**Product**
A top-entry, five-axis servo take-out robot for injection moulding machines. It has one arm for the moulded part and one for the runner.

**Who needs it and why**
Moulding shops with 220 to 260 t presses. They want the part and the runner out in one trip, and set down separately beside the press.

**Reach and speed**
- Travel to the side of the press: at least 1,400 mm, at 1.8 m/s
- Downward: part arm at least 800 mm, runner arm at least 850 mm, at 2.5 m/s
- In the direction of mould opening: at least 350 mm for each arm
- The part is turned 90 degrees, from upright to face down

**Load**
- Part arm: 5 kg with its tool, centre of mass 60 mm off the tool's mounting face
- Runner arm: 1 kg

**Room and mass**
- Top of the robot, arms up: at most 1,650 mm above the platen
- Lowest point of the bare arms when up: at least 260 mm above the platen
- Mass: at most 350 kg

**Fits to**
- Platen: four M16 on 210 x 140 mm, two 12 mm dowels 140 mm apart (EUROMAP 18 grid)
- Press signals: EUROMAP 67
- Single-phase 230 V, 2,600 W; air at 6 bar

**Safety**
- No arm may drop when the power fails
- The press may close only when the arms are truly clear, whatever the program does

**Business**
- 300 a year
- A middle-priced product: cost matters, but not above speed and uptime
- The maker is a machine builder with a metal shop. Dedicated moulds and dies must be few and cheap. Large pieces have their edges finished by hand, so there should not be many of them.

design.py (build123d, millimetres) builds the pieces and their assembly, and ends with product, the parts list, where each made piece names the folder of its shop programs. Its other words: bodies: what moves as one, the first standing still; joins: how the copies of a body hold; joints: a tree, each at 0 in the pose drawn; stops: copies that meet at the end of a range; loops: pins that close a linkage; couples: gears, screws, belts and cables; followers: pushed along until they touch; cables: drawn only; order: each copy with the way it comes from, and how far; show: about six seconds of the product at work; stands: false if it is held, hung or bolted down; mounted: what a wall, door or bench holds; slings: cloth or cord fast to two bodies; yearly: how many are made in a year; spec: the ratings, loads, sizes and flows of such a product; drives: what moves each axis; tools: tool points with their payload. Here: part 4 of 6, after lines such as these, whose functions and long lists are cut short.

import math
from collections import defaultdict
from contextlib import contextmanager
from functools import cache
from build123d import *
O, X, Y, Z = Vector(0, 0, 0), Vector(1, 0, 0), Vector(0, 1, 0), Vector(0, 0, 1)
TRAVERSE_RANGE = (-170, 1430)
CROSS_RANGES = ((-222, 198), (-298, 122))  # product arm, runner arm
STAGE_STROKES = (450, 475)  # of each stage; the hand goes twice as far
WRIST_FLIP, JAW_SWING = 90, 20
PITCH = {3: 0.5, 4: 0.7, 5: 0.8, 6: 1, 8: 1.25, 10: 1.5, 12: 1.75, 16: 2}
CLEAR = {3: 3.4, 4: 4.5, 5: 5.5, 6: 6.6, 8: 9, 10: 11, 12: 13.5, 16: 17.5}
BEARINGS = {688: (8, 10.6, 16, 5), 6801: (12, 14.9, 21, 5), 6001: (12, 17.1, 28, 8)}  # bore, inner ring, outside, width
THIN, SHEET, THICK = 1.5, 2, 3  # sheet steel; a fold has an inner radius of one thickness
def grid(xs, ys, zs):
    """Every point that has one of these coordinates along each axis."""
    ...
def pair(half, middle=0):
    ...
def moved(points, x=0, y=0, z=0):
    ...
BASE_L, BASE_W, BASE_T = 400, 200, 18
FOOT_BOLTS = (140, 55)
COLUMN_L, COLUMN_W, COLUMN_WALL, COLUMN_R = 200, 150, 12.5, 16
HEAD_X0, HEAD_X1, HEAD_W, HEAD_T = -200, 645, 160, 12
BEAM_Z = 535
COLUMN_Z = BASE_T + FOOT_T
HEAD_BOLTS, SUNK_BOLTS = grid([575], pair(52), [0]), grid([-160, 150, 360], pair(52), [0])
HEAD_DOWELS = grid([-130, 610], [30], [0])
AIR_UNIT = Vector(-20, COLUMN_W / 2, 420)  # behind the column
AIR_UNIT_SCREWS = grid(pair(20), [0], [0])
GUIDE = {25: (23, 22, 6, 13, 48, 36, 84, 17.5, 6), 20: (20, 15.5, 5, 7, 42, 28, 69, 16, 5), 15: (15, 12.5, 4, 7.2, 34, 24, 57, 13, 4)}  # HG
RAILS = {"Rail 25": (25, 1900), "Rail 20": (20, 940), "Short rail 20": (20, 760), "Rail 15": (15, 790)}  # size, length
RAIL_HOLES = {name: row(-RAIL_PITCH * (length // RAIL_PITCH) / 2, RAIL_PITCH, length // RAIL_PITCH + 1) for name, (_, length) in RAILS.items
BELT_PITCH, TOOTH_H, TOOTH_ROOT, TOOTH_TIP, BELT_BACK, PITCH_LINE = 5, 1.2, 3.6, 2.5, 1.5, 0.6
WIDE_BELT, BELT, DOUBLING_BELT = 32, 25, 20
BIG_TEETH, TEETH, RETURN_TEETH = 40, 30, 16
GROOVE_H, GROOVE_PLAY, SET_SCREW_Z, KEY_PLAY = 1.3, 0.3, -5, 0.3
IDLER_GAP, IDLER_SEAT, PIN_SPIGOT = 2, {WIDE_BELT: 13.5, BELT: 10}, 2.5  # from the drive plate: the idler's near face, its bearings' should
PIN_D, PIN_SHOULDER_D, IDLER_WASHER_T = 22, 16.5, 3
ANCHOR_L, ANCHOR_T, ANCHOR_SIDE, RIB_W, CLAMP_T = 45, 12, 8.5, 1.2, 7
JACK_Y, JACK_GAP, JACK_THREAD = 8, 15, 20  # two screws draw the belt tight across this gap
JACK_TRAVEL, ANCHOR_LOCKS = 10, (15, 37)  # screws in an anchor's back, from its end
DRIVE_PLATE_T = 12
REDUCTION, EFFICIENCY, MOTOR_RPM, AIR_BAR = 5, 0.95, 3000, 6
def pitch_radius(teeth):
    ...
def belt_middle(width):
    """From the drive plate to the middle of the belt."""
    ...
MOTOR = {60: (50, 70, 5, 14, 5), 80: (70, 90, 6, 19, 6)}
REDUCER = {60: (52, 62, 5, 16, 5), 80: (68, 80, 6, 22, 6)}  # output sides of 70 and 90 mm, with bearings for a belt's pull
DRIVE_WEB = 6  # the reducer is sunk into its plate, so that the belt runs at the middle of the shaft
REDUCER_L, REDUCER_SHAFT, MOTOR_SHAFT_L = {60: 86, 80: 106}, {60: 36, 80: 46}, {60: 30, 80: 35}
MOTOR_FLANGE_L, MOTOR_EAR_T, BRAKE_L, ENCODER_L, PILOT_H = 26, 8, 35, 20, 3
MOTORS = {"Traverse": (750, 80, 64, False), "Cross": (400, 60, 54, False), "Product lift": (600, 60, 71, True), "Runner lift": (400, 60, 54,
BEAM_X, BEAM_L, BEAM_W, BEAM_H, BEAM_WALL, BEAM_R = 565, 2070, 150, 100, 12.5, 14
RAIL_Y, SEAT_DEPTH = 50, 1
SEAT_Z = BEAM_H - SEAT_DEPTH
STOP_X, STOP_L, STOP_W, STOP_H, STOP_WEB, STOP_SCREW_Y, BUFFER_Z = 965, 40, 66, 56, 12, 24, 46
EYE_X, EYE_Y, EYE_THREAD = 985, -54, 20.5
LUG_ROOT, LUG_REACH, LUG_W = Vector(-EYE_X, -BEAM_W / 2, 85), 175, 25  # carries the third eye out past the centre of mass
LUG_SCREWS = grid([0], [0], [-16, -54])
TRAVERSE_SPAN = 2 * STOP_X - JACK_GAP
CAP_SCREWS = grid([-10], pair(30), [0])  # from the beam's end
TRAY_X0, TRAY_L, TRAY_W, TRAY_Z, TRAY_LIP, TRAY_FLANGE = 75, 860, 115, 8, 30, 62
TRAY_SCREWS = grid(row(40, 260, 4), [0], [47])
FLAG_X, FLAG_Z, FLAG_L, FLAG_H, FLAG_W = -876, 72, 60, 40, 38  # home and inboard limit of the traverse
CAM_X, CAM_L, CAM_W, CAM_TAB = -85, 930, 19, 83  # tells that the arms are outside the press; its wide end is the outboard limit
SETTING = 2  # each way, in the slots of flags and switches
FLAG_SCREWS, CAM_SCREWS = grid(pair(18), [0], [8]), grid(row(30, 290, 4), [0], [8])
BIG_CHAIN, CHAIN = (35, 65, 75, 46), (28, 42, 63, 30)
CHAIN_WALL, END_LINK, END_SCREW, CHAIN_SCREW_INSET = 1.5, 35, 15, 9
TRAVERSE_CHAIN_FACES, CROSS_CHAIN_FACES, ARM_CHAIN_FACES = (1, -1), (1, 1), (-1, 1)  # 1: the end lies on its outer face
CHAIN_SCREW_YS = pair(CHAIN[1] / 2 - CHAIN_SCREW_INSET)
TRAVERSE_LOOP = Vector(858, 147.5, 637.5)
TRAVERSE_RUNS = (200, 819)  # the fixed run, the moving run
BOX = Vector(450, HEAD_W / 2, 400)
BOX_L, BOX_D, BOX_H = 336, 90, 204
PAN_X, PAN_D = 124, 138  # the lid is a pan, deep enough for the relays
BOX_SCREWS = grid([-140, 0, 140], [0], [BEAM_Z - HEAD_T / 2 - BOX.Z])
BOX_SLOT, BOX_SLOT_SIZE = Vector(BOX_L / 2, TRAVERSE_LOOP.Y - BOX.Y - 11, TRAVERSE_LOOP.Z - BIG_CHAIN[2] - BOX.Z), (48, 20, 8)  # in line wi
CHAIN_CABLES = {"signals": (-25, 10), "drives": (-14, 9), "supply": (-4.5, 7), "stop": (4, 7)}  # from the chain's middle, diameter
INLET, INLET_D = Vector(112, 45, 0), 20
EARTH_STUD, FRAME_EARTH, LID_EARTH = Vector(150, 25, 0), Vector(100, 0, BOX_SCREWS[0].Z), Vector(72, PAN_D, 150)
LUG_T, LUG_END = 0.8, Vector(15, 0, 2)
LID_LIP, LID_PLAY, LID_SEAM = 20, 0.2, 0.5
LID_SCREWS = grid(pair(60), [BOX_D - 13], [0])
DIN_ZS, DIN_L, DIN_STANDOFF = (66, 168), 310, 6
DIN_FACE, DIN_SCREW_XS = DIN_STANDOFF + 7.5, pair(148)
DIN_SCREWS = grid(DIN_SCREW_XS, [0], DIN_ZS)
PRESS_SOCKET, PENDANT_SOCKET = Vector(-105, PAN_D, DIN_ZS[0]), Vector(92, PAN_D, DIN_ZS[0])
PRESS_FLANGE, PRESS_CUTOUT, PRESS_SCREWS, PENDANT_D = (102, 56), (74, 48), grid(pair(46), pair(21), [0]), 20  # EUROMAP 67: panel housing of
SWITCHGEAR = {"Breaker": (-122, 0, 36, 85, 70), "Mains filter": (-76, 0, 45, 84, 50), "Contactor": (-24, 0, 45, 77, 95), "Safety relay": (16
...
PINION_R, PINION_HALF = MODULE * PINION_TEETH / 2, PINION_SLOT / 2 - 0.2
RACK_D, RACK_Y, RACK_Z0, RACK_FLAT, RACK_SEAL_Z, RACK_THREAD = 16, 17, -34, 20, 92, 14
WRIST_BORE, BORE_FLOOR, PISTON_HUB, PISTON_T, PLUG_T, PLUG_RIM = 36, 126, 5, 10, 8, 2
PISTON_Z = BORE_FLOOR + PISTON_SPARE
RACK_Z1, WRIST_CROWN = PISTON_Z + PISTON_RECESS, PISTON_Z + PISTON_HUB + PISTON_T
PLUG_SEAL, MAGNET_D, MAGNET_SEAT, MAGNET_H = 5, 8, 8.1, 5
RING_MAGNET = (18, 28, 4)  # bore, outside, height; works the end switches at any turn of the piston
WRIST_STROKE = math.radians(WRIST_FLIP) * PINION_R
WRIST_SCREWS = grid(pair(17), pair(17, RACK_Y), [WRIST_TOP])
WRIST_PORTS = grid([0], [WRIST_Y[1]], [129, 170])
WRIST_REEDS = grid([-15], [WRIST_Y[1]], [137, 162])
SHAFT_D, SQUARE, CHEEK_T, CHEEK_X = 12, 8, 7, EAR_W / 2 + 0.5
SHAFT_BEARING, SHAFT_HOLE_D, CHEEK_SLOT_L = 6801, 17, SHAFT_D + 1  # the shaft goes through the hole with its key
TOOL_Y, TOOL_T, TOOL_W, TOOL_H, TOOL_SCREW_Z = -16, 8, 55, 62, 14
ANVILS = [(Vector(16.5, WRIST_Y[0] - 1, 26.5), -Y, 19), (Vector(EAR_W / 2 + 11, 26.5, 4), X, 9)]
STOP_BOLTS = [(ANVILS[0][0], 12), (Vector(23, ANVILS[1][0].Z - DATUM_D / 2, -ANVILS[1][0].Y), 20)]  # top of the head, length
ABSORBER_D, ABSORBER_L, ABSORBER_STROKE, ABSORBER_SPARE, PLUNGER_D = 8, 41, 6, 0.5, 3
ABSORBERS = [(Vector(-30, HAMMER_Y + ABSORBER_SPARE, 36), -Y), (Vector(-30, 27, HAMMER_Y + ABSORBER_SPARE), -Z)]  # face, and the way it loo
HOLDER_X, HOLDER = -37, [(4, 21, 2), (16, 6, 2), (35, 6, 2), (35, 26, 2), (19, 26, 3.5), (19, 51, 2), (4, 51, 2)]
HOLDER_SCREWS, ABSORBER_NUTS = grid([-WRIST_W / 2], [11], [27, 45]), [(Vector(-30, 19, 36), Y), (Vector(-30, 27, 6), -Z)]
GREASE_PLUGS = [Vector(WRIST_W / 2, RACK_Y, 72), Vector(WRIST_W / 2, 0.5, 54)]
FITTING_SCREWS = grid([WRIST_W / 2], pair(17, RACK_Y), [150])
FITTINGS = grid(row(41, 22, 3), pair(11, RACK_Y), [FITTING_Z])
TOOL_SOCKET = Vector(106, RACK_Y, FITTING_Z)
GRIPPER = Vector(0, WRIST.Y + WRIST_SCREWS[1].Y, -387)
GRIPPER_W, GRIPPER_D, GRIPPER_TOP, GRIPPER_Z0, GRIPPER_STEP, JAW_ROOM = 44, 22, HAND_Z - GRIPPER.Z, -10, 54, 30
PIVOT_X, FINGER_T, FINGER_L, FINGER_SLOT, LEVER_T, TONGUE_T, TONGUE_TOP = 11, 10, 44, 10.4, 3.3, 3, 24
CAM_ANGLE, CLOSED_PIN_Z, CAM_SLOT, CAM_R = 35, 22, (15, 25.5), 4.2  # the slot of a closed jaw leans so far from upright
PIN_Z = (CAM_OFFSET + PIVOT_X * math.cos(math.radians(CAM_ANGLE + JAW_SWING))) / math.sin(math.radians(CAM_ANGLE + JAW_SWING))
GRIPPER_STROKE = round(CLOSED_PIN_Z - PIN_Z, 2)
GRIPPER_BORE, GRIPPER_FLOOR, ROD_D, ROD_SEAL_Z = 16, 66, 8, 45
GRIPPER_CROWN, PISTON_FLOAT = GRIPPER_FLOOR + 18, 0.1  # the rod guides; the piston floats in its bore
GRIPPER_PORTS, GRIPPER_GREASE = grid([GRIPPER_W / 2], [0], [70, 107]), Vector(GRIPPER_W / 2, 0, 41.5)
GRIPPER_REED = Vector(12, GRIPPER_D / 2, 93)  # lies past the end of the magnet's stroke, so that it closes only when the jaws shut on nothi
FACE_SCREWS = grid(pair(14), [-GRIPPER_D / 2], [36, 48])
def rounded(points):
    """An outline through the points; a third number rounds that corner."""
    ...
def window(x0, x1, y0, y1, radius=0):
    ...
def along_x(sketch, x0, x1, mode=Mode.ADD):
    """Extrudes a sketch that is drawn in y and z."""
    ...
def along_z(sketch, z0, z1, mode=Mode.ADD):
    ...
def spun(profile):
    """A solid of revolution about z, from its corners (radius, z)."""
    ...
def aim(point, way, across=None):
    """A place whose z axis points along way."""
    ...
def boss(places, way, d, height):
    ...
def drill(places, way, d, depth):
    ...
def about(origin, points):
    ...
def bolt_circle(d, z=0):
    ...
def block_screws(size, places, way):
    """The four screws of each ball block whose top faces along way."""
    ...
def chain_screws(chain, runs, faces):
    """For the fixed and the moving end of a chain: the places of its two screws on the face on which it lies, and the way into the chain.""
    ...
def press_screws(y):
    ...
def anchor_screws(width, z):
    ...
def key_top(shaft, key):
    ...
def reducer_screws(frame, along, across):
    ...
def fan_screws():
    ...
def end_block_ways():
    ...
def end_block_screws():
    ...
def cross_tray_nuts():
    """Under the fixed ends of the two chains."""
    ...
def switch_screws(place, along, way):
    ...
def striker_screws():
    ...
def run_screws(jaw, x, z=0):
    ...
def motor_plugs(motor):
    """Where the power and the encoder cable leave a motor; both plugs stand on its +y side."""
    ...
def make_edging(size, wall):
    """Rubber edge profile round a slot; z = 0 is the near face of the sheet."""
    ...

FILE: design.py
def make_box_edging():
    """A rubber plate that snaps into the slot and closes round each cable."""
    length, width, radius = BOX_SLOT_SIZE
    with BuildPart() as entry:
        add(make_edging(BOX_SLOT_SIZE, THIN))
        along_z(window(*pair(length / 2), *pair(width / 2), radius), -THIN, 0)
        for y, d in CHAIN_CABLES.values():
            drill([X * (TRAVERSE_LOOP.Y + y - BOX.Y - BOX_SLOT.Y)], Z, d, THIN)
    return entry.part


def make_reed_switch():
    with BuildPart() as switch:
        with BuildSketch():
            add(window(-5, 12, -3.5, 3.5))
            SlotCenterToCenter(2 * SETTING, CLEAR[3], mode=Mode.SUBTRACT)
        extrude(amount=4)
    return switch.part


def make_elbow():
    """Push-in elbow with throttle, M5 to 4 mm tube; the tube leaves along x."""
    with BuildPart() as elbow:
        add(spun([(1, -3.5), (2.5, -3.5), (2.5, 0), (4.5, 0), (4.5, 12), (2.5, 12), (2.5, 15), (0, 15), (0, 8), (1, 8)]))
        boss([Vector(3, 0, 7)], X, 10, 9)
    return elbow.part


def panel_part(thread, shank, flange, height, bore):
    """A round fitting that a nut holds in a panel; z = 0 is the panel's outer face."""
    with BuildPart() as part:
        add(spun([(bore / 2, -shank), (thread / 2, -shank), (thread / 2, 0), (flange / 2, 0), (flange / 2, 0.3 * height), (0.4 * flange, 0.3 * height), (0.4 * flange, height), (bore / 2, height)]))
    return part.part


def make_bulkhead():
    return panel_part(12, 10, 15, 14, 4)


def make_tool_socket():
    return panel_part(12, 10, 16, 16, 2)


def make_power_inlet():
    return panel_part(INLET_D, 12, 38, 18, 2)


def make_pendant_socket():
    return panel_part(PENDANT_D, 12, 28, 18, 2)


def make_press_socket():
    """EUROMAP 67: two inserts of 25 poles, side by side in a panel housing of size 32A."""
    length, width = PRESS_FLANGE
    with BuildPart() as socket:
        along_z(window(*pair(length / 2), *pair(width / 2), 4), 0, 6)
        along_z(window(-41, 41, *pair(width / 2), 4), 6, 28)
        along_z(window(-37, 37, -24, 24, 2), 12, 28, Mode.SUBTRACT)
        for y in pair(11.7):
            along_z(window(-33, 33, *pair(11.4, y), 2), -8, 24)
        drill(PRESS_SCREWS, -Z, 4, 6)
    return socket.part


def make_din_rail():
    """EN 60715, 35 x 7.5; y = 0 is its back."""
    with BuildPart() as rail:
        along_x(rounded([(0, -13.5), (6.5, -13.5), (6.5, -17.5), (7.5, -17.5), (7.5, -12.5), (1, -12.5), (1, 12.5), (7.5, 12.5), (7.5, 17.5), (6.5, 17.5), (6.5, 13.5), (0, 13.5)]), -DIN_L / 2, DIN_L / 2)
        drill(grid(DIN_SCREW_XS, [0], [0]), -Y, CLEAR[4], 1)
    return rail.part


def make_switchgear(name):
    """Clips over the edges of the rail, whose face is y = 0."""
    width, height, depth = SWITCHGEAR[name][2:]
    half = [(depth, 20), (depth - 14, 20), (depth - 14, height / 2), (0, height / 2), (0, 19), (-3, 19), (-3, 18), (-1.05, 17), (-1.05, 17.55), (0, 17.55)]
    with BuildPart() as unit:
        along_x(rounded(half + [(y, -z) for y, z in half[::-1]]), -width / 2, width / 2)
    return unit.part


# ================================================================ Ways of assembling

PLACES, BODIES, PIECES = defaultdict(list), defaultdict(list), {}
JOINS, JOINTS, STOPS, COUPLES, FOLLOWERS, DRIVES, SLINGS, STEPS = [], [], [], [], [], [], [], [[]]


def xyz(vector):
    return [round(v, 3) + 0 for v in vector]


def step(copies, way=None, travel=0, **how):
    STEPS[-1].append({"put": copies, **({"from": xyz(way), "travel": travel} if way else {}), **how})


def join(firsts, seconds, kind):
    JOINS.extend([a, b, kind] for a, b in zip(firsts, seconds * len(firsts)))


@contextmanager
def bench(name, way, travel, shift=None):
    """What is put together inside is built aside, and then comes as one from way; with a shift it lands so far off its place, and is pushed home."""
    STEPS.append([])
    yield
    STEPS[0].append({"group": name, "steps": STEPS.pop()})
    if shift:
        step(["@" + name], path=[xyz(shift), xyz(way * travel)])
    else:
        step(["@" + name], way, travel)


class Link:
    """A body and the frame in which its sizes are given. A hand of -1 mirrors every point and direction in y."""

    def __init__(self, body, origin=O, hand=1):
        self.body, self.origin, self.hand = body, origin, hand

    def way(self, v):
        return Vector(v.X, self.hand * v.Y, v.Z)

    def at(self, point):
        return self.origin + self.way(point)

    def shifted(self, point):
        return Link(self.body, self.at(point), self.hand)

    def carries(self, body, kind, point, axis, **more):
        """The link that slides on this one along axis, or turns about it."""
        JOINTS.append({"name": body, "type": kind, "on": self.body, "moves": body, "at": xyz(self.at(point)), "axis": xyz(self.way(axis)), **more})
        return Link(body, self.origin, self.hand)

    def place(self, name, points=(O,), **axes):
        """Copies of a piece; x, y and z say where one or two of its axes point."""
        x, y, z = (self.way(axes[k]) if k in axes else None for k in "xyz")
        z = z or (x.cross(y) if x and y else Z)
        x = x or (y.cross(z) if y else None)
        names = [f"{name}-{len(PLACES[name]) + k + 1}" for k in range(len(points))]
        PLACES[name] += [aim(self.at(p), z, x) for p in points]
        BODIES[self.body] += names
        return names

    def put(self, name, points=(O,), come=Z, travel=150, **axes):
        names = self.place(name, points, **axes)
        step(names, self.way(come), travel)
        return names

    def thread(self, name, points=(O,), **axes):
        names = self.place(name, points, **axes)
        step(names, in_place="threaded")
        return names

    def screw(self, kind, d, length, points, way, travel=0, **how):
        """Screws whose heads bear at the points and look along way."""
        name = f"{kind} screw M{d}x{length}"
        PIECES[name] = {"bought": f"{SCREW_STANDARDS[kind]} M{d}x{length}", "finish": "blackened steel" if kind == "Set" else "zinc steel"}
        names = self.place(name, points, z=way)
        step(names, self.way(way), travel or length + 5, **how)
        return names

    def clinch(self, sheet, d, points, way):
        """Presses nuts into the face of a sheet that looks along way."""
        join(self.put(f"Clinch nut M{d}", points, way, 10, z=way), sheet, "press")

    def put_clinched(self, name, point, come, points, way):
        """A sheet that comes with its M4 nuts."""
        with bench(f"{name} {len(PLACES[name]) + 1}".lower(), self.way(come), 150):
            self.clinch(self.put(name, [point]), 4, points, way)


SCREW_STANDARDS = {"Cap": "ISO4762", "Button": "ISO7380", "Sunk": "ISO10642", "Hex": "ISO4017", "Set": "ISO4026"}
RAIL_SCREW_L, CLAMP_SCREW_L, JACK_GRIP = {25: 25, 20: 16, 15: 14}, 14, 10
TENSION_SCREW_L = 40  # one length draws the crosswise, lift and doubling belts tight


def fit_guide(link, rail, centre, along, up, riders):
    """A rail with its blocks; riders gives, for each link on it, the places of two blocks, which are pushed apart for the screws under them."""
    size = RAILS[rail][0]
    _, _, screw, grip, _, _, length, _, _ = GUIDE[size]
    unit, pairs = link.place(rail, [centre], x=along, z=up), []
    for rider, points in riders:
        points = sorted(points, key=lambda p: rider.at(p).dot(link.way(along)))
        ways = [link.way(along) * side for side in (-1, 1)]
        inward = -1 if size == 15 else 1  # of the grease nipples, which look where a gun reaches them
        pairs.append([(rider.place(f"Block {size}", [p], x=rider.way(way) * inward, z=up)[0], rider.at(p), way) for p, way in zip(points, ways)])
        unit += [name for name, _, _ in pairs[-1]]
    step(unit, link.way(up), 100)
    holes = [centre + along * x + up * grip for x in RAIL_HOLES[rail]]
    hidden = [[h for h in holes if any(abs((link.at(h) - p).dot(way)) < length / 2 + 12 for _, p, way in two)] for two in pairs]
    link.screw("Cap", screw, RAIL_SCREW_L[size], [h for h in holes if not any(h in some for some in hidden)], up)
    for two, some in zip(pairs, hidden):
        link.screw("Cap", screw, RAIL_SCREW_L[size], some, up, aside={name: xyz(way * (length + 20)) for name, _, way in two})


def fit_anchors(link, width, start, along, up, span, wall):
    """The two anchors of an open belt. The first is screwed to its wall; the second is drawn toward its own and locked."""
    across = up.cross(along)
    for end, way, gap in ((start, along, 0), (start + along * span, -along, JACK_GAP)):
        jacks = [end + across * y - up * ANCHOR_T / 2 for y in pair(JACK_Y)]
        link.put("Wide anchor" if width == WIDE_BELT else "Belt anchor", [end], up, 30, x=way, z=up)
        if gap:
            link.put("Nut M5", [p - way * gap for p in jacks], up, 30, x=across, z=way)
        length = 5 * math.ceil((wall + gap + JACK_GRIP) / 5)
        link.screw("Hex" if gap else "Cap", 5, max(length, TENSION_SCREW_L) if gap else length, [p - way * (wall + gap) for p in jacks], -way)


def fit_belt(link, name, width, start, along, up, span, *drives):
    """Threads an open belt through its drives, and clamps its ends. Each pulley drives along it by its teeth; the idlers only roll on its back."""
    belt = link.place(name, [start], x=along, z=up)
    loops = [rider.place(name + " loop", [axis], x=-along, y=up)[0] for rider, axis, *_ in drives]
    step(belt + loops, in_place="threaded")
    for end, way in ((start, along), (start + along * span, -along)):
        link.put("Wide clamp" if width == WIDE_BELT else "Belt clamp", [end], up, 20, x=way, z=up)
        link.screw("Cap", 4, CLAMP_SCREW_L, [end + way * p.X + up.cross(way) * p.Y + up * p.Z for p in anchor_screws(width, CLAMP_T - GROOVE_H)], up)
    axes, a_turn = {joint["name"]: Vector(joint["axis"]) for joint in JOINTS}, WRAPS[name.split()[0]][0] * BELT_PITCH
    for loop, (_, _, (wheel, pulley), idlers, joint) in zip(loops, drives):
        run = axes[joint] * (1 if link.body == joint else -1)  # of the belt, past its drive
        COUPLES.append({"follows": wheel.body, "drive": joint, "ratio": link.way(up).cross(run).dot(axes[wheel.body]) * 360 / a_turn, "between": [pulley, *belt], "belt": loop})
        COUPLES.extend({"follows": roller.body, "drive": joint, "between": [copy, *belt], "friction": True} for roller, copy in idlers)


def bearings(fixed, wheel, size, points, way, travel):
    """Each one slides on with both its rings; fixed holds the inner ring, wheel the outer."""
    rings = []
    for p in points:
        rings.append(fixed.place(f"Bearing {size} inner ring", [p], z=way) + wheel.place(f"Bearing {size} outer ring", [p], z=way))
        step(rings[-1], fixed.way(way), travel)
    return [list(side) for side in zip(*rings)]


def fit_reducer(link, joint, frame, width, point, idler_points, way, up):
    """The reducer, its pulley and the two idlers, on a drive plate whose pulley side faces along way; up points away from the belt's run."""
    screw, shaft, key = REDUCER[frame][2:]
    wide = width == WIDE_BELT
    wheel, rotor = (link.carries(f"{joint} {part}", "hinge", point, way) for part in ("pulley", "rotor"))
    face, middle = [point - way * DRIVE_WEB], point + way * belt_middle(width)
    parts = [body.place(f"Reducer {frame} {part}", face, x=up, z=way)[0] for body, part in ((link, "case"), (wheel, "output"), (rotor, "input"))]
    step(parts, path=[xyz(link.way(move)) for move in (-way * 60, up * 10, -way * 90)])
    COUPLES.append({"follows": rotor.body, "drive": wheel.body, "ratio": REDUCTION, "between": parts[:0:-1], "unit": True})
    link.screw("Button", screw, 16, about(point, reducer_screws(frame, up, way.cross(up))), way)
    pulley = wheel.put("Traverse pulley" if wide else "Drive pulley", [middle], way, 45, x=up, z=way)
    set_l = 16 if wide else 10
    wheel.screw("Set", 4, set_l, [middle + way * SET_SCREW_Z + up * (key_top(shaft, key) + set_l)], up)
    idlers, ring = [], BEARINGS[6001][3]
    for k, p in enumerate(idler_points):
        roller = link.carries(f"{joint} idler {k + 1}", "hinge", p, way)
        link.put("Wide idler pin" if wide else "Idler pin", [p], way, 45, z=way)
        with bench(roller.body, link.way(way), 45):
            copy = roller.put("Wide idler" if wide else "Idler", [p], way, z=way)
            join(bearings(link, roller, 6001, [p + way * (IDLER_SEAT[width] + z) for z in (0, ring)], way, 40)[1], copy, "press")
        link.put("Idler washer", [p + way * (IDLER_SEAT[width] + 2 * ring)], way, 30, z=way)
        link.screw("Cap", 6, 45 if wide else 40, [p + way * (IDLER_SEAT[width] + 2 * ring + IDLER_WASHER_T)], way)
        idlers.append((roller, copy[0]))
    return link, middle, (wheel, pulley[0]), idlers, joint


def fit_motor(link, joint, motor, teeth, point, way, up, plugs):
    """The servo motor on its reducer, and what it gives at the belt. Returns where its two cables leave."""
    watts, frame, _, braked = MOTORS[motor]
    face = point - way * (DRIVE_WEB + REDUCER_L[frame])
    case = [link.place(f"{motor} motor {part}", [face], y=plugs, z=way)[0] for part in ("stator", "flange", "encoder", "brake")[:3 + braked]]
    rotor = Link(f"{joint} rotor", link.origin, link.hand).place(f"{motor} motor rotor", [face], x=up, z=way)
    step(case + rotor, link.way(-way), 60)
    link.screw("Cap", MOTOR[frame][2], 20, [face + up * p.X + way.cross(up) * p.Y + way * p.Z for p in bolt_circle(MOTOR[frame][1], -MOTOR_EAR_T)], -way, 170)
    pull = watts / (MOTOR_RPM * math.pi / 30) * REDUCTION * EFFICIENCY / pitch_radius(teeth) * 1000
    DRIVES.append({"joint": joint, "by": [case[0], *rotor], "rated": round(pull), "peak": round(3 * pull), "speed": MOTOR_RPM / 60 / REDUCTION * teeth * BELT_PITCH, "brake": braked})
    return [face + plugs * p.Y + way * p.Z for p in motor_plugs(motor)]


def fit_chain(name, fixed, moving, link, centre, chain, runs, faces, x, z, screws=(6, 6)):
    """Lays a cable chain, and screws one end to each of two links."""
    bearer = moving if runs[1] > runs[0] else fixed
    SLINGS.append([Link(bearer.body, link.origin, link.hand).thread(name, [centre], x=x, z=z)[0], fixed.body, moving.body])
    for body, length, (points, way) in zip((fixed.body, moving.body), screws, chain_screws(chain, runs, faces)):
        Link(body, link.origin, link.hand).screw("Button", 4, length, [centre + x * p.X + z.cross(x) * p.Y + z * (p.Z + way.Z * CHAIN_WALL) for p in points], z * way.Z)


def fit_switch(link, point, along, way, name="Proximity switch"):
    link.put(name, [point], way, 30, x=along, z=way)
    link.screw("Cap", 3, 20, [p + way * SWITCH_GRIP for p in switch_screws(point, along, way)], way)


def fit_earth_stud(link, sheet, point, wall, way, along):
    """On a spot that is masked against the coat; it stands along way."""
    join(link.put("Earth stud", [point], -way, 20, z=way), sheet, "press")
    link.put("Earth lug", [point + way * wall], way, 20, x=along, z=way)
    link.put("Nut M5", [point + way * (wall + LUG_T)], way, 20, z=way)


def fit_cap(link, name, point, out, width, screws, height):
    across = Z.cross(out)
    with bench(f"{name} {len(PLACES[name]) + 1}".lower(), out, 120):
        band = link.put(name, [point], x=out)
        for side in (-1, 1):
            join(link.put(name + " cheek", [point + across * side * (width + THIN) / 2], across * side, 50, x=out), band, "weld")
    link.screw("Button", 4, 8, [point + out * p.X + across * p.Y + Z * height for p in screws], Z)


def fit_panel_part(link, name, points, way, thread, wall):
    link.put(name, points, way, 40, z=way)
    link.put(f"Panel nut M{thread}", [p - way * wall for p in points], -way, 20, x=X, z=-way)


# ================================================================ Assembly, in the order of building

def build_frame():
    frame = Link("frame")
    step(frame.place("Base plate"))
    with bench("pedestal", Z, 600):
        foot = frame.put("Foot", [Z * BASE_T])
        column = frame.put("Column", [Z * COLUMN_Z])
        rib = frame.put("Rib", [Vector(COLUMN_L / 2, 0, COLUMN_Z)], X)
        head = frame.put("Head plate", [Z * BEAM_Z])
    for part in (column, rib):
        join(foot + head, part, "weld")
    join(rib, column, "weld")
    for y in pair(FOOT_BOLTS[1]):
        frame.screw("Cap", 16, 30, grid(pair(FOOT_BOLTS[0]), [y], [COLUMN_Z]), Z)
    join(frame.put("Dowel 8x24", moved(HEAD_DOWELS, z=BEAM_Z - HEAD_T), Z, 40), head, "press")
    frame.put("Traverse beam", [Vector(BEAM_X, 0, BEAM_Z)])
    for kind, bolts in (("Cap", HEAD_BOLTS), ("Sunk", SUNK_BOLTS)):
        for side in (bolts[::2], bolts[1::2]):
            frame.screw(kind, 10, 25, moved(side, z=BEAM_Z - HEAD_T), -Z)
    frame.put("Air unit", [AIR_UNIT], Y)
    frame.screw("Button", 5, 10, moved(about(AIR_UNIT, AIR_UNIT_SCREWS), y=3), Y)
    lug = LUG_ROOT + Vector(BEAM_X, 0, BEAM_Z)
    frame.put("Lifting lug", [lug], -Y)
    frame.screw("Cap", 10, 30, moved(about(lug, LUG_SCREWS), y=BEAM_WALL), Y, BEAM_W + 30)
    frame.put("Eye bolt", [*grid(pair(EYE_X, BEAM_X), [EYE_Y], [BEAM_Z + SEAT_Z]), lug - Y * LUG_REACH], Z, 30)
    for name, x, screws in (("Home flag", FLAG_X, FLAG_SCREWS), ("Zone cam", CAM_X, CAM_SCREWS)):
        root = Vector(BEAM_X + x, BEAM_W / 2, BEAM_Z + FLAG_Z)
        frame.put(name, [root], Y)
        frame.screw("Button", 4, 10, moved(about(root, screws), y=THICK), Y)
    tray = Vector(BEAM_X + TRAY_X0, BEAM_W / 2, BEAM_Z + TRAY_Z)
    frame.put_clinched("Traverse tray", tray, Y, moved(about(TRAVERSE_LOOP, chain_screws(BIG_CHAIN, TRAVERSE_RUNS, TRAVERSE_CHAIN_FACES)[0][0]), z=-SHEET), -Z)
    frame.screw("Button", 5, 10, moved(about(tray, TRAY_SCREWS), y=SHEET), Y)
    return frame


def build_box(frame):
    box = frame.shifted(BOX)
    with bench("mains box", Y, 150):
        case = box.put("Mains box")
        join(box.put("Standoff M4x6", DIN_SCREWS, -Y, 20, z=Y), case, "press")
        box.clinch(case, 4, moved(LID_SCREWS, z=THIN), Z)
        box.clinch(case, 4, moved(LID_SCREWS, z=BOX_H - THIN), -Z)
        fit_earth_stud(box, case, EARTH_STUD, THIN, Z, -X)
        box.put("Box edging", [BOX_SLOT], X, 20, x=Y, z=X)
        fit_panel_part(box, "Power inlet", [INLET], -Z, INLET_D, THIN)
        rails = box.put("DIN rail", grid([0], [DIN_STANDOFF], DIN_ZS), Y)
        box.screw("Button", 4, 6, moved(DIN_SCREWS, y=DIN_STANDOFF + 1), Y)
        for name, (x, rail, *_) in SWITCHGEAR.items():
            join(box.put(name, [Vector(x, DIN_FACE, DIN_ZS[rail])], Y), [rails[rail]], "snap")
    box.screw("Button", 5, 12, moved(BOX_SCREWS, y=THIN), Y)
    box.put("Earth lug", [FRAME_EARTH + Y * THIN], Y, 20, x=-Z, z=Y)
    box.screw("Button", 5, 12, [FRAME_EARTH + Y * (THIN + LUG_T)], Y)
    with bench("box lid", Y, 80):
        fit_earth_stud(box, box.put("Box lid"), LID_EARTH, THIN, -Y, -Z)
        box.put("Press socket", [PRESS_SOCKET], Y, 40, x=X, z=Y)
        box.screw("Button", 4, 6, press_screws(PAN_D - THIN), -Y)
        fit_panel_part(box, "Pendant socket", [PENDANT_SOCKET], Y, PENDANT_D, THIN)
    for z, way in ((0, -Z), (BOX_H, Z)):
        box.screw("Button", 4, 6, [p + way * (THIN + LID_PLAY) for p in moved(LID_SCREWS, z=z)], way)


def build_carriage(frame):
    carriage = frame.carries("traverse", "slide", CARRIAGE, X, range=list(TRAVERSE_RANGE)).shifted(CARRIAGE)
    top = BEAM_Z + BEAM_H
    for y in pair(RAIL_Y):
        fit_guide(frame, "Rail 25", Vector(BEAM_X, y, BEAM_Z + SEAT_Z), X, Z, [(carriage, [p for p in TRAVERSE_BLOCKS if p.Y == y])])
    for out in (X, -X):
        foot = Vector(BEAM_X, 0, top) + out * STOP_X
        frame.put("End stop", [foot], x=out)
        frame.screw("Cap", 8, 25, about(foot + out * STOP_L / 2, grid([0], pair(STOP_SCREW_Y), [ANCHOR_T])), Z)
        frame.put("Traverse buffer", [foot + Z * BUFFER_Z], -out, 20, z=-out)
    run = (WIDE_BELT, Vector(BEAM_X + STOP_X, 0, top + ANCHOR_T), -X, Z, TRAVERSE_SPAN)
    fit_anchors(frame, *run, STOP_L)
    with bench("carriage plate", Z, 100):
        carriage.put("Carriage plate")
        for switch in (HOME_SWITCH, ZONE_SWITCH):
            fit_switch(carriage, switch, X, -Z)
        with bench("cabinet floor", Z, 150):
            floor = carriage.put("Cabinet floor")
            chain_end = about(TRAVERSE_LOOP - CARRIAGE, chain_screws(BIG_CHAIN, TRAVERSE_RUNS, TRAVERSE_CHAIN_FACES)[1][0])
            carriage.clinch(floor, 4, moved(chain_end + about(AIR_MANIFOLD, MANIFOLD_SCREWS) + about(RESISTOR, RESISTOR_SCREWS), z=-THICK), -Z)
            carriage.clinch(floor, 5, moved(BACK_SCREWS, y=-SHEET - THICK), -Y)
        carriage.screw("Cap", 6, 16, moved(FLOOR_SCREWS, z=THICK), Z)
        carriage.put("Air manifold", [AIR_MANIFOLD])
        carriage.screw("Cap", 4, 10, moved(about(AIR_MANIFOLD, MANIFOLD_SCREWS), z=5), Z)
        carriage.put("Shelf pillar", moved(PILLARS[:2], z=THICK))
        carriage.screw("Cap", 6, 40, moved(PILLARS[:1], z=-PLATE_T), -Z)
        carriage.screw("Cap", 6, 16, PILLARS[1:2], -Z)
    carriage.screw("Cap", 6, 20, moved(block_screws(25, TRAVERSE_BLOCKS, Z), z=BLOCK_GRIP), Z)
    with bench("traverse drive", Z, 150):
        carriage.put("Motor mount")
        carriage.put("Mount foot", [Y * MOUNT_BACK], Y)
        carriage.screw("Cap", 6, 16, moved(MOUNT_SCREWS, y=6.5), -Y)
        drive = fit_reducer(carriage, "traverse", 80, WIDE_BELT, TRAVERSE_PULLEY, TRAVERSE_IDLERS, -Y, Z)
        plugs = fit_motor(carriage, "traverse", "Traverse", BIG_TEETH, TRAVERSE_PULLEY, -Y, Z, X)
    carriage.screw("Cap", 6, 20, moved(MOUNT_FOOT_SCREWS, z=-6.5), Z)
    fit_belt(frame, "Traverse belt", *run, drive)
    carriage.put("Brake resistor", [RESISTOR])
    carriage.screw("Button", 4, 8, moved(about(RESISTOR, RESISTOR_SCREWS), z=2), Z)
    fit_chain("Traverse chain", frame, carriage, frame, TRAVERSE_LOOP, BIG_CHAIN, TRAVERSE_RUNS, TRAVERSE_CHAIN_FACES, X, Z, (6, 8))
    for out in (X, -X):
        fit_cap(frame, "Traverse cap", Vector(BEAM_X, 0, BEAM_Z) + out * BEAM_L / 2, out, BEAM_W + 1, CAP_SCREWS, BEAM_H + THIN)
    return carriage, plugs


def build_cross_beam(carriage):
    beam, slides = carriage.shifted(CROSS - CARRIAGE), []
    for arm, (origin, hand), stroke in zip(ARM_NAMES, ARMS, CROSS_RANGES):
        other = 1 if hand > 0 else 0  # the other slide makes way first
        joint = beam.carries(f"{arm.lower()} cross", "slide", origin - CROSS, Y, range=list(stroke), after={f"{ARM_NAMES[other].lower()} cross": CROSS_RANGES[other][other]})
        slides.append(Link(joint.body, origin, hand))
    with bench("crosswise beam", Z, 200):
        beam.put("Cross beam")
        for rail, centre in CROSS_RAILS.items():
            fit_guide(beam, rail, centre, Y, X, [(slide, [p for p in CROSS_BLOCKS if p.Z == centre.Z]) for slide in slides])
        for k, (face, way) in enumerate(zip(END_BLOCKS, end_block_ways())):
            with bench(f"end block {k + 1}", X, 60):
                beam.put("End block", [face], x=way, z=X)
                beam.put("Traverse buffer", [face + X * END_BUFFER_X], way, 20, z=way)
        beam.screw("Cap", 6, 35, moved(end_block_screws(), x=END_BLOCK_SIZE[2] - 6.5), X)
        beam.put("Switch dog", DOGS, X, x=Y, z=X)
        beam.screw("Cap", 4, 25, [p + Vector(DOG_SIZE[2] - 4.5, y, 0) for p in DOGS for y in pair(DOG_SCREW)], X)
        join(beam.put("Rating plate", [RATING_PLATE], X, x=Y, z=X), ["Cross beam-1"], "glue")
        for k, foot in enumerate(POSTS):
            with bench(f"belt post {k + 1}", Z, 60):
                post = beam.put("Belt post", [foot])
                join(beam.put("Dowel 6x24", [foot + Vector(POST_DOWEL, 0, -9)], -Z, 30), post, "press")
        beam.screw("Cap", 6, 40, [p + Vector(x, 0, POST_H - 6.5) for p in POSTS for x in POST_SCREWS], Z)
        fit_anchors(beam, *CROSS_RUN, POST_T)
        beam.put("Anchor plate", POSTS[1:], X, 30)
        beam.screw("Cap", 5, 12, moved(about(POSTS[1], POST_END_SCREWS), x=ANCHOR_PLATE_T), X)
        beam.screw("Cap", 4, 10, moved(about(POSTS[1], ANCHOR_SLOTS), ANCHOR_PLATE_T, -JACK_TRAVEL / 2), X)
        beam.put_clinched("Cross tray", O, -X, cross_tray_nuts(), -Z)
        beam.screw("Button", 5, 10, moved(CROSS_TRAY_SCREWS, x=-SHEET), -X)
    beam.screw("Cap", 8, 25, moved(CROSS_BOLTS, z=CROSS_BOTTOM), Z)
    fit_cap(beam, "Cross cap", Vector(CROSS_CAP_X, CROSS_Y0, 0), -Y, CROSS_CAP_W, CROSS_CAP_SCREWS, CROSS_H / 2 + THIN)
    return beam, slides


def build_cabinet(carriage):
    with bench("cabinet", Z, 280):
        nose = carriage.put("Cabinet nose")
        walls = carriage.put("Cabinet front", come=-Y) + carriage.put("Cabinet back", come=Y)
        tail = carriage.put("Cabinet tail", come=-X)
        carriage.clinch(walls[1:], 4, moved(LID_BACK_SCREWS + HATCH_SCREWS, y=-SHEET), -Y)
        fit_earth_stud(carriage, walls[1:], CABINET_EARTH, SHEET, -Y, Z)
        join(carriage.put("Fan seal", [Vector(NOSE_X - SHEET, CABINET_MID, FANS[0].Z - FAN_SIZE / 2)], -X, 30, y=Z, z=-X), nose, "glue")
        carriage.clinch(tail, 4, grid([TAIL_X + SHEET], LID_SCREW_YS, [RIM_HIGH + 8]), X)
        carriage.put("Harness edging", [Vector(HARNESS_SLOT[0], CABINET_Y0, HARNESS_SLOT[1])], -Y, 20, x=X, z=-Y)
    for end in (nose, tail):
        join(walls, end, "weld")
    carriage.put("Grommet 14x2", [Vector(GAUGE.X, CABINET_Y0, GAUGE_Z)], -Y, 20, z=-Y)
    carriage.put("Grommet 12x3", [FLOOR_HOLE], Z, 20)
    for out in (X, -X):
        carriage.screw("Button", 5, 10, [out * FOOT_X + Vector(0, CABINET_SCREW_Y, CABINET_SCREW_Z)], out)
    carriage.screw("Button", 5, 8, BACK_SCREWS, Y)
    with bench("shelf", Z, 200):
        shelf = carriage.put("Shelf")
        posts = [p for board in BOARDS for p in about(board, BOARD_SCREWS)]
        join(carriage.put("Standoff M3x10", moved(posts, z=-STANDOFF_H), -Z, 20), shelf, "press")
        carriage.clinch(shelf, 4, grid([SHELF_X0], DRIVE_YS, pair(DRIVE_SCREW_Z, DRIVE_Z)), -X)
        fit_earth_stud(carriage, shelf, SHELF_EARTH, THICK, Z, Y)
        carriage.put("Shelf pillar", moved(PILLARS[2:], z=THICK), -Z)
        carriage.screw("Cap", 6, 12, moved(PILLARS[2:], z=SHELF_TOP), Z)
        carriage.put("Shelf edging", [SHELF_SLOT], Z, 20)
        carriage.put("Servo drive", grid([SHELF_X0 + THICK], DRIVE_YS, [DRIVE_Z]), Z, 200)
        carriage.screw("Button", 4, 8, grid([SHELF_X0 + THICK + 3], DRIVE_YS, pair(DRIVE_SCREW_Z, DRIVE_Z)), X)
        carriage.put("Fan", moved(FANS, x=THICK), X, x=Y, z=X)
        carriage.screw("Button", 4, 12, fan_screws(), -X)
        carriage.put("Controller board", BOARDS[:1])
        carriage.put("IO board", BOARDS[1:])
        carriage.screw("Button", 3, 6, moved(posts, z=BOARD_T), Z)
        carriage.put("Power supply", [SUPPLY])
        carriage.screw("Button", 3, 8, moved(about(SUPPLY, SUPPLY_SCREWS), z=-THICK), -Z)
    carriage.screw("Cap", 6, 12, moved(PILLARS[:2], z=SHELF_TOP) + moved(SHELF_BEAM_SCREWS, z=THICK), Z)
    carriage.screw("Cap", 6, 16, PILLARS[2:], -Z)
    carriage.put("Cabinet hatch", [Y * CABINET_Y1], Y, 30)
    carriage.screw("Button", 4, 8, moved(HATCH_SCREWS, y=SHEET), Y)
    step(carriage.place("Air filter", [FILTER]), path=[xyz(X * 6), xyz(Z * 150)])
    carriage.screw("Button", 4, 10, moved(about(FILTER, FILTER_SCREWS), x=-SHEET), -X)
    carriage.put("Cabinet lid", travel=150)
    carriage.screw("Button", 4, 8, moved(LID_BACK_SCREWS, y=LID_SCREW_Y - CABINET_Y1), Y)
    carriage.screw("Button", 4, 8, grid([LID_SCREW_X], LID_SCREW_YS, [RIM_HIGH + 8]), -X)
    with bench("gauge", Z, 80):
        carriage.put("Gauge bracket", [GAUGE])
        carriage.put("Pressure switch", [GAUGE], -Y)
        carriage.screw("Button", 3, 6, about(GAUGE, grid(pair(10), [SHEET], [GAUGE_Z])), Y)
    carriage.screw("Button", 4, 8, moved(about(GAUGE, GAUGE_SCREWS), z=SHEET), Z)


def arm_chain_nuts(end):
    return grid([ARM_CHAIN_X[end] + SHEET], [SECOND_Y + y for y in CHAIN_SCREW_YS], [ARM_CHAIN_SCREW_Z[end]])

def build_slide(arm, slide):
    """The slide plate, the first stage that hangs on it, and the deck with the crosswise drive."""
    name, stroke = arm.lower(), STAGE_STROKES[ARM_NAMES.index(arm)]
    first = slide.carries(f"{name} lift", "slide", O, -Z, range=[0, stroke])
    second = first.carries(f"{name} reach", "slide", Y * SECOND_Y, -Z, range=[0, stroke])
    with bench(f"{name} slide", X, 200, Y * 80 if slide.hand < 0 else None):  # the near flag goes in behind the product slide
        plate = slide.put(f"{arm} slide")
        join(slide.put("Dowel 6x20", moved(LIFT_DATUMS, x=-SLIDE_T) + moved(CROSS_DATUMS, x=SLIDE_T - DATUM_L), X, 30, z=X), plate, "press")
        slide.put("Bridge bar", [BRIDGE - X * BRIDGE_KEY], X)
        slide.put("Cover post", [COVER_POST], X, z=X)
        slide.screw("Cap", 5, 20, moved([COVER_POST, BRIDGE + Z * BRIDGE_SCREW, BRIDGE - Z * BRIDGE_SCREW], x=5.5 - SLIDE_T), -X)
        for switch in (UP_SWITCH, HAND_SWITCH):
            fit_switch(slide, switch, Z, X)
        slide.put("Switch carrier", [CARRIER], -X, 30, x=Y, z=-X)
        slide.screw("Button", 4, 12, moved(CARRIER_SCREWS, x=-CARRIER_T), -X)
        fit_switch(slide, CROSS_SWITCH, Z, -X, "Cross switch")
        slide.put("Buffer", [SLIDE_BUFFER], Y, 20, z=Y)
        if slide.hand > 0:
            fit_switch(slide, NEAR_SWITCH, Z, -X, "Cross switch")
        else:
            slide.put("Near flag", [NEAR_FLAG], -X, 30, x=X)
            slide.screw("Button", 4, 12, moved(about(NEAR_FLAG, NEAR_FLAG_SCREWS), x=-THICK), -X)
    slide.screw("Cap", 5, 16, moved(block_screws(20, CROSS_BLOCKS, X), x=SLIDE_T - 5.5), X)
    slide.put("Striker", [STRIKER], -Y, 30, x=Z, z=-X)
    slide.screw("Cap", 5, 20, moved(striker_screws(), x=SLIDE_T - 5.5), X)
    slide.put("Cross stop", LIFT_STOPS, X, x=Z, z=X)
    slide.screw("Cap", 6, 25, moved(LIFT_STOP_SCREWS, x=CROSS_STOP_SIZE[2] - 6.5), X)
    with bench(f"{name} first stage", X, 200):
        first.put("First stage", [Z * STAGE_MID], x=X, y=Y)
        fit_guide(first, "Rail 15", Vector(-STAGE_W / 2, 0, STAGE_MID), Z, -X, [(slide, LIFT_BLOCKS)])
        fit_guide(first, "Rail 15", Vector(0, STAGE_D / 2, STAGE_MID), Z, Y, [(second, SECOND_BLOCKS)])
        for z, out, posts in ((STAGE_Z0, -Z, [BUFFER_POST, SWITCH_POST]), (STAGE_Z1, Z, [BUFFER_POST])):
            first.put("End plate", [Z * z + out * END_T / 2], out, x=X, y=Y)
            first.screw("Cap", 5, 20, [p + out * END_T for p in moved(STAGE_SCREWS, z=z)], out)
            first.put("Arm post", moved(posts, z=z), -X, 40, z=-out)
            first.screw("Cap", 5, 20, [p + out * END_T for p in moved(posts, z=z)], out)
            first.put("Buffer", [BUFFER_POST + Z * z - out * ARM_POST_L], -out, 20, z=-out)
        first.put("Catch post", [CATCH_POST], X, 40)
        first.screw("Cap", 5, 20, [CATCH_POST - Z * END_T], -Z)
        first.put("Buffer", [CATCH_POST + Z * CATCH_L], Z, 20)
        fit_anchors(first, *LIFT_RUN, END_T)
    slide.screw("Cap", 4, 16, moved(block_screws(15, LIFT_BLOCKS, X), x=4.5 - SLIDE_T), -X)
    with bench(f"{name} deck", Z, 250):
        slide.put(f"{arm} deck")
        drive = fit_reducer(slide, slide.body, 60, BELT, CROSS_PULLEY, CROSS_IDLERS, -Z, -X)
        plugs = fit_motor(slide, slide.body, "Cross", TEETH, CROSS_PULLEY, -Z, -X, -X)
        slide.put_clinched(f"{arm} hood", O, Z, moved(CHEEK_SCREWS[:1], y=SHEET), Y)
        slide.screw("Button", 4, 10, moved(HOOD_SCREWS, z=SHEET), Z)
        slide.put("Hood cheek", [Y * (DECK_Y0 - SHEET / 2)], -Y)
        slide.screw("Button", 4, 8, moved(CHEEK_SCREWS, y=-SHEET), -Y)
        slide.put("Earth lug", [DECK_EARTH], Z, 20, x=Y)
        slide.screw("Button", 5, 8, [DECK_EARTH + Z * LUG_T], Z)
        slide.put("Valve block", [VALVES], y=Y, z=Z)
        slide.screw("Cap", 4, 16, moved(about(VALVES, VALVE_SCREWS), z=4.5 - DRIVE_PLATE_T), -Z)
        if slide.hand > 0:
            slide.put("Vacuum switch", [VALVES + VACUUM_SWITCH], Z, 30)
            slide.screw("Cap", 3, 10, moved(about(VALVES + VACUUM_SWITCH, VACUUM_SCREWS), z=4), Z)
        foot = Vector(ARM_CHAIN_X[0], SECOND_Y, DECK_TOP)
        slide.put_clinched("Low chain bracket", foot, Z, arm_chain_nuts(0), X)
        slide.screw("Cap", 5, 12, about(foot, grid([LOW_BRACKET[3]], CHAIN_SCREW_YS, [SHEET])), Z)
    slide.screw("Cap", 5, 20, moved(DECK_SCREWS, x=SLIDE_T - 5.5), X)
    return first, second, drive, plugs


def build_arm(arm, slide, first, second):
    """The vertical drive, the second stage and the belt that doubles its stroke."""
    name = arm.lower()
    slide.put("Plate spacer", SPACERS, X, z=X)
    slide.put(f"{arm} lift plate", come=X)
    slide.screw("Cap", 6, 40, moved(SPACERS, x=LIFT_FACE - SLIDE_FRONT - 6.5), X)
    drive = fit_reducer(slide, first.body, 60, BELT, LIFT_PULLEY, LIFT_IDLERS, X, -Y)
    plugs = fit_motor(slide, first.body, f"{arm} lift", TEETH, LIFT_PULLEY, X, -Y, Z)
    fit_belt(first, "Lift belt", *LIFT_RUN, drive)
    with bench(f"{name} second stage", second.way(Y), 60):
        second.put("Second stage", [Vector(0, SECOND_Y, SECOND_Z0)], y=Y, z=Z)
        second.put("Arm shoe", [Z * (SECOND_Z0 - SHOE_T)], -Z, y=Y, z=Z)
        second.screw("Cap", 5, 16, moved(SECOND_SCREWS, y=SECOND_Y, z=SECOND_Z0 - SHOE_T + 5.5), -Z)
        second.put("Hand flag", [HAND_FLAG], -X, 30, z=-X)
        second.screw("Cap", 5, 16, [HAND_FLAG + X * (5.5 - HAND_FLAG_H)], -X)
        second.put_clinched("High chain bracket", Vector(ARM_CHAIN_X[1], SECOND_Y, SECOND_Z1), Z, arm_chain_nuts(1), X)
        second.screw("Cap", 5, 12, [p for p in moved(SECOND_SCREWS, y=SECOND_Y, z=SECOND_Z1 + SHEET) if p.X > 0], Z)
    second.screw("Cap", 4, 35, moved(block_screws(15, SECOND_BLOCKS, Y), y=SECOND_D - 4.5), Y)
    second.put("Belt bracket", [Z * BRACKET_Z], X, x=X, y=Y)
    second.screw("Cap", 6, 20, grid([BRACKET_X1 - 6.5], [BRACKET_Y], pair(BRACKET_SCREW, BRACKET_Z)), X)
    wheels = []
    for z, plate, inward, end in zip(RETURN_ZS, (STAGE_Z0, STAGE_Z1), (Z, -Z), ("lower", "upper")):
        pin = Vector(RETURN_X, RETURN_Y, z)
        wheel = first.carries(f"{name} {end} return", "hinge", pin, Y)
        gap = abs(z - plate) - FORK_PIN  # the upper fork is drawn up to tighten the belt
        jack = Vector(RETURN_X, RETURN_Y, plate)
        with bench(wheel.body + " fork", inward, 40):
            fork = first.put("Return fork", [pin - inward * FORK_PIN], x=X, z=inward)
            join(first.put("Dowel 6x40" if gap else "Dowel 6x24", about(jack - inward * END_T, FORK_GUIDES), -inward, 30, z=inward), fork, "press")
            with bench(wheel.body, inward, 40):
                copy = wheel.put("Return pulley", [pin], z=Y)
                join(bearings(first, wheel, 688, [pin - Y * 5, pin], Y, 30)[1], copy, "press")
                for way in (Y, -Y):
                    first.put("Return spacer", [pin + way * 5], way, 20, z=way)
            join(first.put("Dowel 8x32", [pin - Y * 16], Y, 40, z=Y), fork, "press")
        if gap:
            first.put("Nut M5", [jack], X, 40, x=X, z=inward)
        first.screw("Hex" if gap else "Cap", 5, TENSION_SCREW_L if gap else 20, [jack - inward * END_T], -inward)
        wheels.append((wheel.body, copy[0]))
    belt = first.thread("Doubling belt", [Vector(RETURN_X, RETURN_Y, RETURN_ZS[0])])[0]
    moving = second.place("Moving jaw", [Vector(RETURN_X - RUN_LAND, RETURN_Y, BRACKET_Z)], x=Z, z=-X)
    step(moving, path=[xyz(X * 3), xyz(second.way(-Y) * 70)])
    second.screw("Cap", 4, 12, run_screws(MOVING_JAW, BRACKET_X1 + JAW_T, BRACKET_Z), X)
    fixed = slide.put("Fixed jaw", [Vector(RETURN_X + RUN_LAND, RETURN_Y, BRIDGE.Z)], Y, 70, x=Z, z=X)
    slide.put("Bridge plate", [Z * BRIDGE.Z], X, x=X, y=Y)
    slide.screw("Cap", 5, 12, grid([COVER_X - THIN - 5.5], [BRIDGE.Y], pair(BRIDGE_SCREW, BRIDGE.Z)), X)
    slide.screw("Cap", 4, 12, run_screws(FIXED_JAW, COVER_X - THIN - 4.5, BRIDGE.Z), X)
    (lower, lower_copy), (upper, upper_copy) = wheels
    COUPLES.extend([{"follows": lower, "drive": first.body, "between": [lower_copy, *fixed], "belt": belt},
                    {"follows": second.body, "drive": lower, "between": [*moving, lower_copy], "belt": belt},
                    {"follows": upper, "drive": lower, "between": [upper_copy, lower_copy], "belt": belt}])
    fit_chain("Arm chain", slide, second, slide, ARM_LOOP, CHAIN, ARM_RUNS, ARM_CHAIN_FACES, Z, X)
    return plugs


def fit_covers(arm, slide, first):
    first.put("Arm guard", [Z * STAGE_MID], X, x=X, y=Y)
    first.screw("Button", 4, 8, grid([GUARD_X + THIN], GUARD_SCREW_YS, pair((STAGE_L + END_T) / 2, STAGE_MID)), X)
    first.screw("Button", 4, 8, grid([GUARD_SCREW_X], [GUARD_Y1], pair((STAGE_L + END_T) / 2, STAGE_MID)), Y)
    with bench(f"{arm.lower()} cover", X, 200):
        cover = slide.put(f"{arm} cover")
        join(slide.put(f"{arm} scoop", come=Y), cover, "weld")
    slide.screw("Button", 5, 8, grid([COVER_X], [COVER_POST.Y], [COVER_POST.Z, BRIDGE.Z]), X)
    slide.screw("Button", 4, 8, [COVER_EDGE_SCREW - Y * THIN], -Y)


def fit_reed_switches(link, points, along, way):
    link.put("Reed switch", points, way, 20, x=along, z=way)
    link.screw("Button", 3, 8, [p + way * 4 for p in points], way)


def fit_absorbers(body, hammer):
    with bench("shock absorbers", -X, 40):
        body.put("Absorber holder")
        for k, ((face, way), (nut, back), out) in enumerate(zip(ABSORBERS, ABSORBER_NUTS, (ABSORBER_SPARE, ABSORBER_STROKE))):
            plunger = body.carries(f"absorber {k + 1}", "slide", face, way, range=[-out, ABSORBER_STROKE - out])
            parts = plunger.place("Absorber plunger", [face + way * out], z=way) + body.place("Absorber case", [face], z=way)
            step(parts, way, ABSORBER_L)
            body.put("Panel nut M8", [nut], back, 25, x=X, z=back)
            FOLLOWERS.append({"joint": plunger.body, "between": [parts[0], *hammer], "toward": 1})
    body.screw("Cap", 4, 25, moved(HOLDER_SCREWS, x=HOLDER_X + WRIST_W / 2), -X)


def build_wrist(second):
    body = second.shifted(WRIST)
    tool = body.carries("wrist", "hinge", O, X, range=[0, WRIST_FLIP])
    rack = body.carries("wrist rack", "slide", Y * RACK_Y, Z, range=[0, round(WRIST_STROKE, 1)])
    axis, crown = Y * RACK_Y, WRIST_CROWN
    with bench("wrist", -Z, 60):
        case = body.put("Wrist body")
        anvils = [body.put("Dowel 6x20", [end - way * DATUM_L], way, 30, z=way)[0] for end, way, _ in ANVILS]
        join(anvils, case, "press")
        with bench("wrist rack", Z, 220):
            bar = rack.put("Wrist rack", [axis])
            rack.put("O-ring 13.5x1.5", [axis + Z * RACK_SEAL_Z], Z, 50)
            rack.put("O-ring 7x1.5", [axis + Z * (RACK_Z1 + 0.6)], Z, 20)
            piston = rack.put("Wrist piston", [axis + Z * PISTON_Z])
            rack.screw("Cap", 6, 16, [axis + Z * (crown - 6.5)], Z)
            rack.put("O-ring 32.5x2", [axis + Z * (crown - PISTON_T / 2)], Z, 20)
            join(rack.put("Ring magnet", [axis + Z * (crown - RING_MAGNET[2])], Z, 20), piston, "glue")
        with bench("wrist plug", Z, 40):
            body.put("Wrist plug", [axis + Z * WRIST_TOP])
            body.put("O-ring 32.5x2", [axis + Z * (WRIST_TOP - PLUG_SEAL)], -Z, 30)
        pinion = tool.put("Wrist pinion", [O], -Y, 50, x=Y, z=X)
        with bench("wrist shaft", X, 70):
            shaft = tool.put("Wrist shaft", x=Y, z=X)
            tool.put("Key", [O], Y, 20, x=Y, z=X)
        for out, name in ((X, "Wrist cheek"), (-X, "Hammer cheek")):
            inner, outer = bearings(tool, body, SHAFT_BEARING, [out * (EAR_W / 2 - 5)], out, 30)
            join(outer, case, "press")
            join(inner, shaft, "press")
            cheek = tool.put(name, [out * (CHEEK_X + CHEEK_T / 2)], out, 30, x=Y, z=X)
            tool.put("Cheek washer", [out * (CHEEK_X + CHEEK_T)], out, 20, z=out)
            tool.screw("Button", 4, 10, [out * (CHEEK_X + CHEEK_T + 2)], out)
        with bench("tool plate", -Y, 60):
            tool.put("Tool plate")
            for angle, anvil, (top, length) in zip((0, WRIST_FLIP), anvils, STOP_BOLTS):
                tool.put("Nut M5", [Vector(top.X, TOOL_Y, top.Z)], Y, 20, x=X, z=Y)
                STOPS.append({"joint": tool.body, "at": angle, "between": [*tool.screw("Hex", 5, length, [top - Y * 3.5], Y), anvil]})
        tool.screw("Cap", 4, 12, grid(pair(CHEEK_X + CHEEK_T / 2), [TOOL_Y - TOOL_T + 4.5], pair(TOOL_SCREW_Z)), -Y)
        fit_absorbers(body, cheek)
        body.screw("Button", 4, 6, GREASE_PLUGS, X)
        body.put("Elbow", WRIST_PORTS, Y, 20, x=X, z=Y)
        fit_reed_switches(body, WRIST_REEDS, Z, Y)
        second.put("Hand plate", [Z * HAND_Z], y=Y, z=Z)
        body.screw("Cap", 5, 25, moved(WRIST_SCREWS, z=HAND_T - 5.5), Z)
    for side in (HAND_SCREWS[:2], HAND_SCREWS[2:]):
        second.screw("Cap", 6, 25, moved(side, z=HAND_Z + 6.5), -Z, 40)
    with bench("fittings", X, 60):
        body.put("Fitting bracket")
        fit_panel_part(body, "Bulkhead", moved(FITTINGS, z=SHEET), Z, 12, SHEET)
        fit_panel_part(body, "Tool socket", [TOOL_SOCKET], -Z, 12, SHEET)
    body.screw("Button", 4, 6, moved(FITTING_SCREWS, x=SHEET), X)
    COUPLES.append({"follows": tool.body, "drive": rack.body, "ratio": round(1 / math.radians(PINION_R), 4), "between": pinion + bar})
    force = round(AIR_BAR / 10 * math.pi * (WRIST_BORE ** 2 - RACK_D ** 2) / 4)
    DRIVES.append({"joint": rack.body, "by": case + piston, "rated": force, "peak": force, "speed": 55})


def build_gripper(second):
    body = Link(second.body, second.at(GRIPPER))
    rod = body.carries("gripper piston", "slide", O, Z, range=[0, GRIPPER_STROKE])
    pivots, crown = grid(pair(PIVOT_X)[::-1], [0], [0]), GRIPPER_CROWN
    jaws = [body.carries(f"{side} jaw", "hinge", p, Y * math.copysign(1, p.X), range=[0, JAW_SWING]) for side, p in zip(("outer", "inner"), pivots)]

    def fit_jaw(k, out):
        return jaws[k].put("Gripper jaw", pivots[k:k + 1], -Y, 30, x=out.rotate(Axis.Y, -JAW_SWING * out.X), y=Y * out.X)

    with bench("gripper", -Z, 60):
        case = body.put("Gripper body")
        join(body.put("Dowel 4x22", moved(pivots, y=-GRIPPER_D / 2), -Y, 30, z=Y), case, "press")
        fit_jaw(0, X)
        with bench("gripper piston", Z, 170):
            piston = rod.put("Gripper piston")
            rod.put("O-ring 5.5x1.5", [Z * ROD_SEAL_Z], -Z, 60)
            rod.put("O-ring 13.5x1.5", [Z * (crown - 5)], Z, 20)
            join(rod.put("Magnet", [Z * (crown - MAGNET_H)], Z, 20), piston, "glue")
        join(rod.put("Dowel 3x10", [Vector(0, -FINGER_T / 2, PIN_Z)], -Y, 30, z=Y), piston, "press")
        fit_jaw(1, -X)
        body.put("Gripper face", come=-Y)
        body.screw("Cap", 3, 12, moved(FACE_SCREWS, y=3.5), -Y)
        body.screw("Button", 4, 6, [GRIPPER_GREASE], X)
        with bench("gripper plug", Z, 40):
            body.put("Gripper plug", [Z * GRIPPER_TOP])
            body.put("O-ring 13.5x1.5", [Z * (GRIPPER_TOP - PLUG_SEAL)], -Z, 30)
        second.put("Hand plate", [Z * HAND_Z], y=Y, z=Z)
        body.screw("Cap", 5, 25, grid(pair(WRIST_SCREWS[-1].X), [0], [GRIPPER_TOP + HAND_T - 5.5]), Z)
    for side in (HAND_SCREWS[:2], HAND_SCREWS[2:]):
        second.screw("Cap", 6, 25, moved(side, z=HAND_Z + 6.5), -Z, 40)
    body.put("Elbow", GRIPPER_PORTS, X, 20, x=Y, z=X)
    fit_reed_switches(body, [GRIPPER_REED], Z, Y)
    force = round(AIR_BAR / 10 * math.pi * (GRIPPER_BORE ** 2 - ROD_D ** 2) / 4)
    DRIVES.append({"joint": rod.body, "by": case + piston, "rated": force, "peak": force, "speed": 100})
    return [{"between": [jaw.body, rod.body], "type": "slot", "at": xyz(body.at(Z * PIN_Z)), "axis": xyz(Y), "along": xyz(Z.rotate(Axis.Y, side * (CAM_ANGLE + JAW_SWING)))} for jaw, side in zip(jaws, (-1, 1))]


FRAME_LINK = build_frame()
CARRIAGE_LINK, TRAVERSE_PLUGS = build_carriage(FRAME_LINK)
BEAM_LINK, SLIDE_LINKS = build_cross_beam(CARRIAGE_LINK)
STAGES = [build_slide(arm, slide) for arm, slide in zip(ARM_NAMES, SLIDE_LINKS)]
fit_belt(BEAM_LINK, "Cross belt", *CROSS_RUN, *(drive for _, _, drive, _ in STAGES))
LIFT_PLUGS = [build_arm(arm, slide, first, second) for arm, slide, (first, second, _, _) in zip(ARM_NAMES, SLIDE_LINKS, STAGES)]
build_wrist(STAGES[0][1])
LOOPS = build_gripper(STAGES[1][1])
for arm_name, slide_link, (first_link, *_) in zip(ARM_NAMES, SLIDE_LINKS, STAGES):
    fit_chain("Cross chain", CARRIAGE_LINK, slide_link, slide_link, CROSS_LOOP, CHAIN, CROSS_RUNS, CROSS_CHAIN_FACES, -Y, Z)
    fit_covers(arm_name, slide_link, first_link)
build_cabinet(CARRIAGE_LINK)
build_box(FRAME_LINK)


# ================================================================ Pieces

STEEL, SHEET_STEEL, HARD_STEEL, ALUMINIUM, EXTRUSION = "mild steel S235", "steel DC01", "steel C45", "aluminium 6061-T6", "aluminium 6063-T6"
PEDESTAL_GREY, COVER_GREY, WHITE, BLACK = "#5b5f65 paint", "#484b4e paint", "#ebecee paint", "#1b1b1d paint"
MADE = {
    (STEEL, PEDESTAL_GREY): ["Base plate", "Foot", "Column", "Rib", "Head plate"],
    (STEEL, WHITE): ["Traverse beam", "Lifting lug"],
    (STEEL, "nickel"): ["Carriage plate", "Gripper face"],
    (STEEL, "zinc steel"): ["Home flag", "Zone cam", "Near flag", "Hand flag", "Anchor plate", "Switch carrier", "Cheek washer", "Idler washer", "Return spacer"],
    (STEEL, "blackened steel"): ["Switch dog", "Arm post", "Catch post", "Striker"],
    (SHEET_STEEL, COVER_GREY): ["Traverse cap", "Traverse cap cheek", "Cross cap", "Cross cap cheek", "Cabinet front", "Cabinet back", "Cabinet nose", "Cabinet tail", "Cabinet hatch", "Cabinet floor", "Hood cheek",
                                "Product cover", "Runner cover", "Product scoop", "Runner scoop"],
    (SHEET_STEEL, WHITE): ["Traverse tray", "Cross tray", "Mains box", "Box lid", "Product hood", "Runner hood", "Arm guard", "Low chain bracket", "High chain bracket", "Fitting bracket"],
    (SHEET_STEEL, BLACK): ["Gauge bracket"],
    (SHEET_STEEL, "zinc steel"): ["Shelf"],
    ("stainless steel 304", "stainless steel"): ["Rating plate"],
    (HARD_STEEL, "blackened steel"): ["Idler pin", "Wide idler pin", "Hammer cheek"],
    (HARD_STEEL, "zinc steel"): ["Wrist cheek"],
    (HARD_STEEL, "steel"): ["Wrist rack", "Wrist pinion", "Wrist shaft", "Gripper jaw"],
    ("stainless steel 303", "stainless steel"): ["Gripper piston"],
    (EXTRUSION, "#e3e4e6 paint"): ["Cross beam", "First stage", "Second stage"],
    (EXTRUSION, "aluminium"): ["Traverse pulley", "Drive pulley", "Return pulley"],
    (ALUMINIUM, "#1b1b1d anodised"): ["End stop", "End block", "Absorber holder", "Wide anchor", "Wide clamp", "Belt anchor", "Belt clamp", "Belt post", "End plate", "Return fork", "Hand plate", "Fixed jaw", "Moving jaw", "Belt bracket"],
    (ALUMINIUM, "#3c3e41 anodised"): ["Wrist body", "Gripper body"],
    (ALUMINIUM, "aluminium"): ["Wide idler", "Idler", "Motor mount", "Mount foot", "Shelf pillar", "Product slide", "Runner slide", "Product lift plate", "Runner lift plate", "Plate spacer", "Cover post", "Product deck", "Runner deck",
                               "Cross stop", "Bridge bar", "Bridge plate", "Arm shoe", "Wrist piston", "Wrist plug", "Tool plate", "Gripper plug"],
    ("ABS", "#f2f3f4 plastic"): ["Cabinet lid"],
    ("FR4", "green plastic"): ["Controller board", "IO board"],
}
PIECES.update({name: {"folder": name.lower().replace(" ", "_"), "material": material, "finish": finish} for (material, finish), names in MADE.items() for name in names})


def threads(points, way, d, depth, pitch=0, male=False):
    """Threads that start at the points on a face that looks along way."""
    return [{"male": male, "d": d, "pitch": pitch or PITCH[d], "from": xyz(p), "to": xyz(p - way * depth)} for p in points]
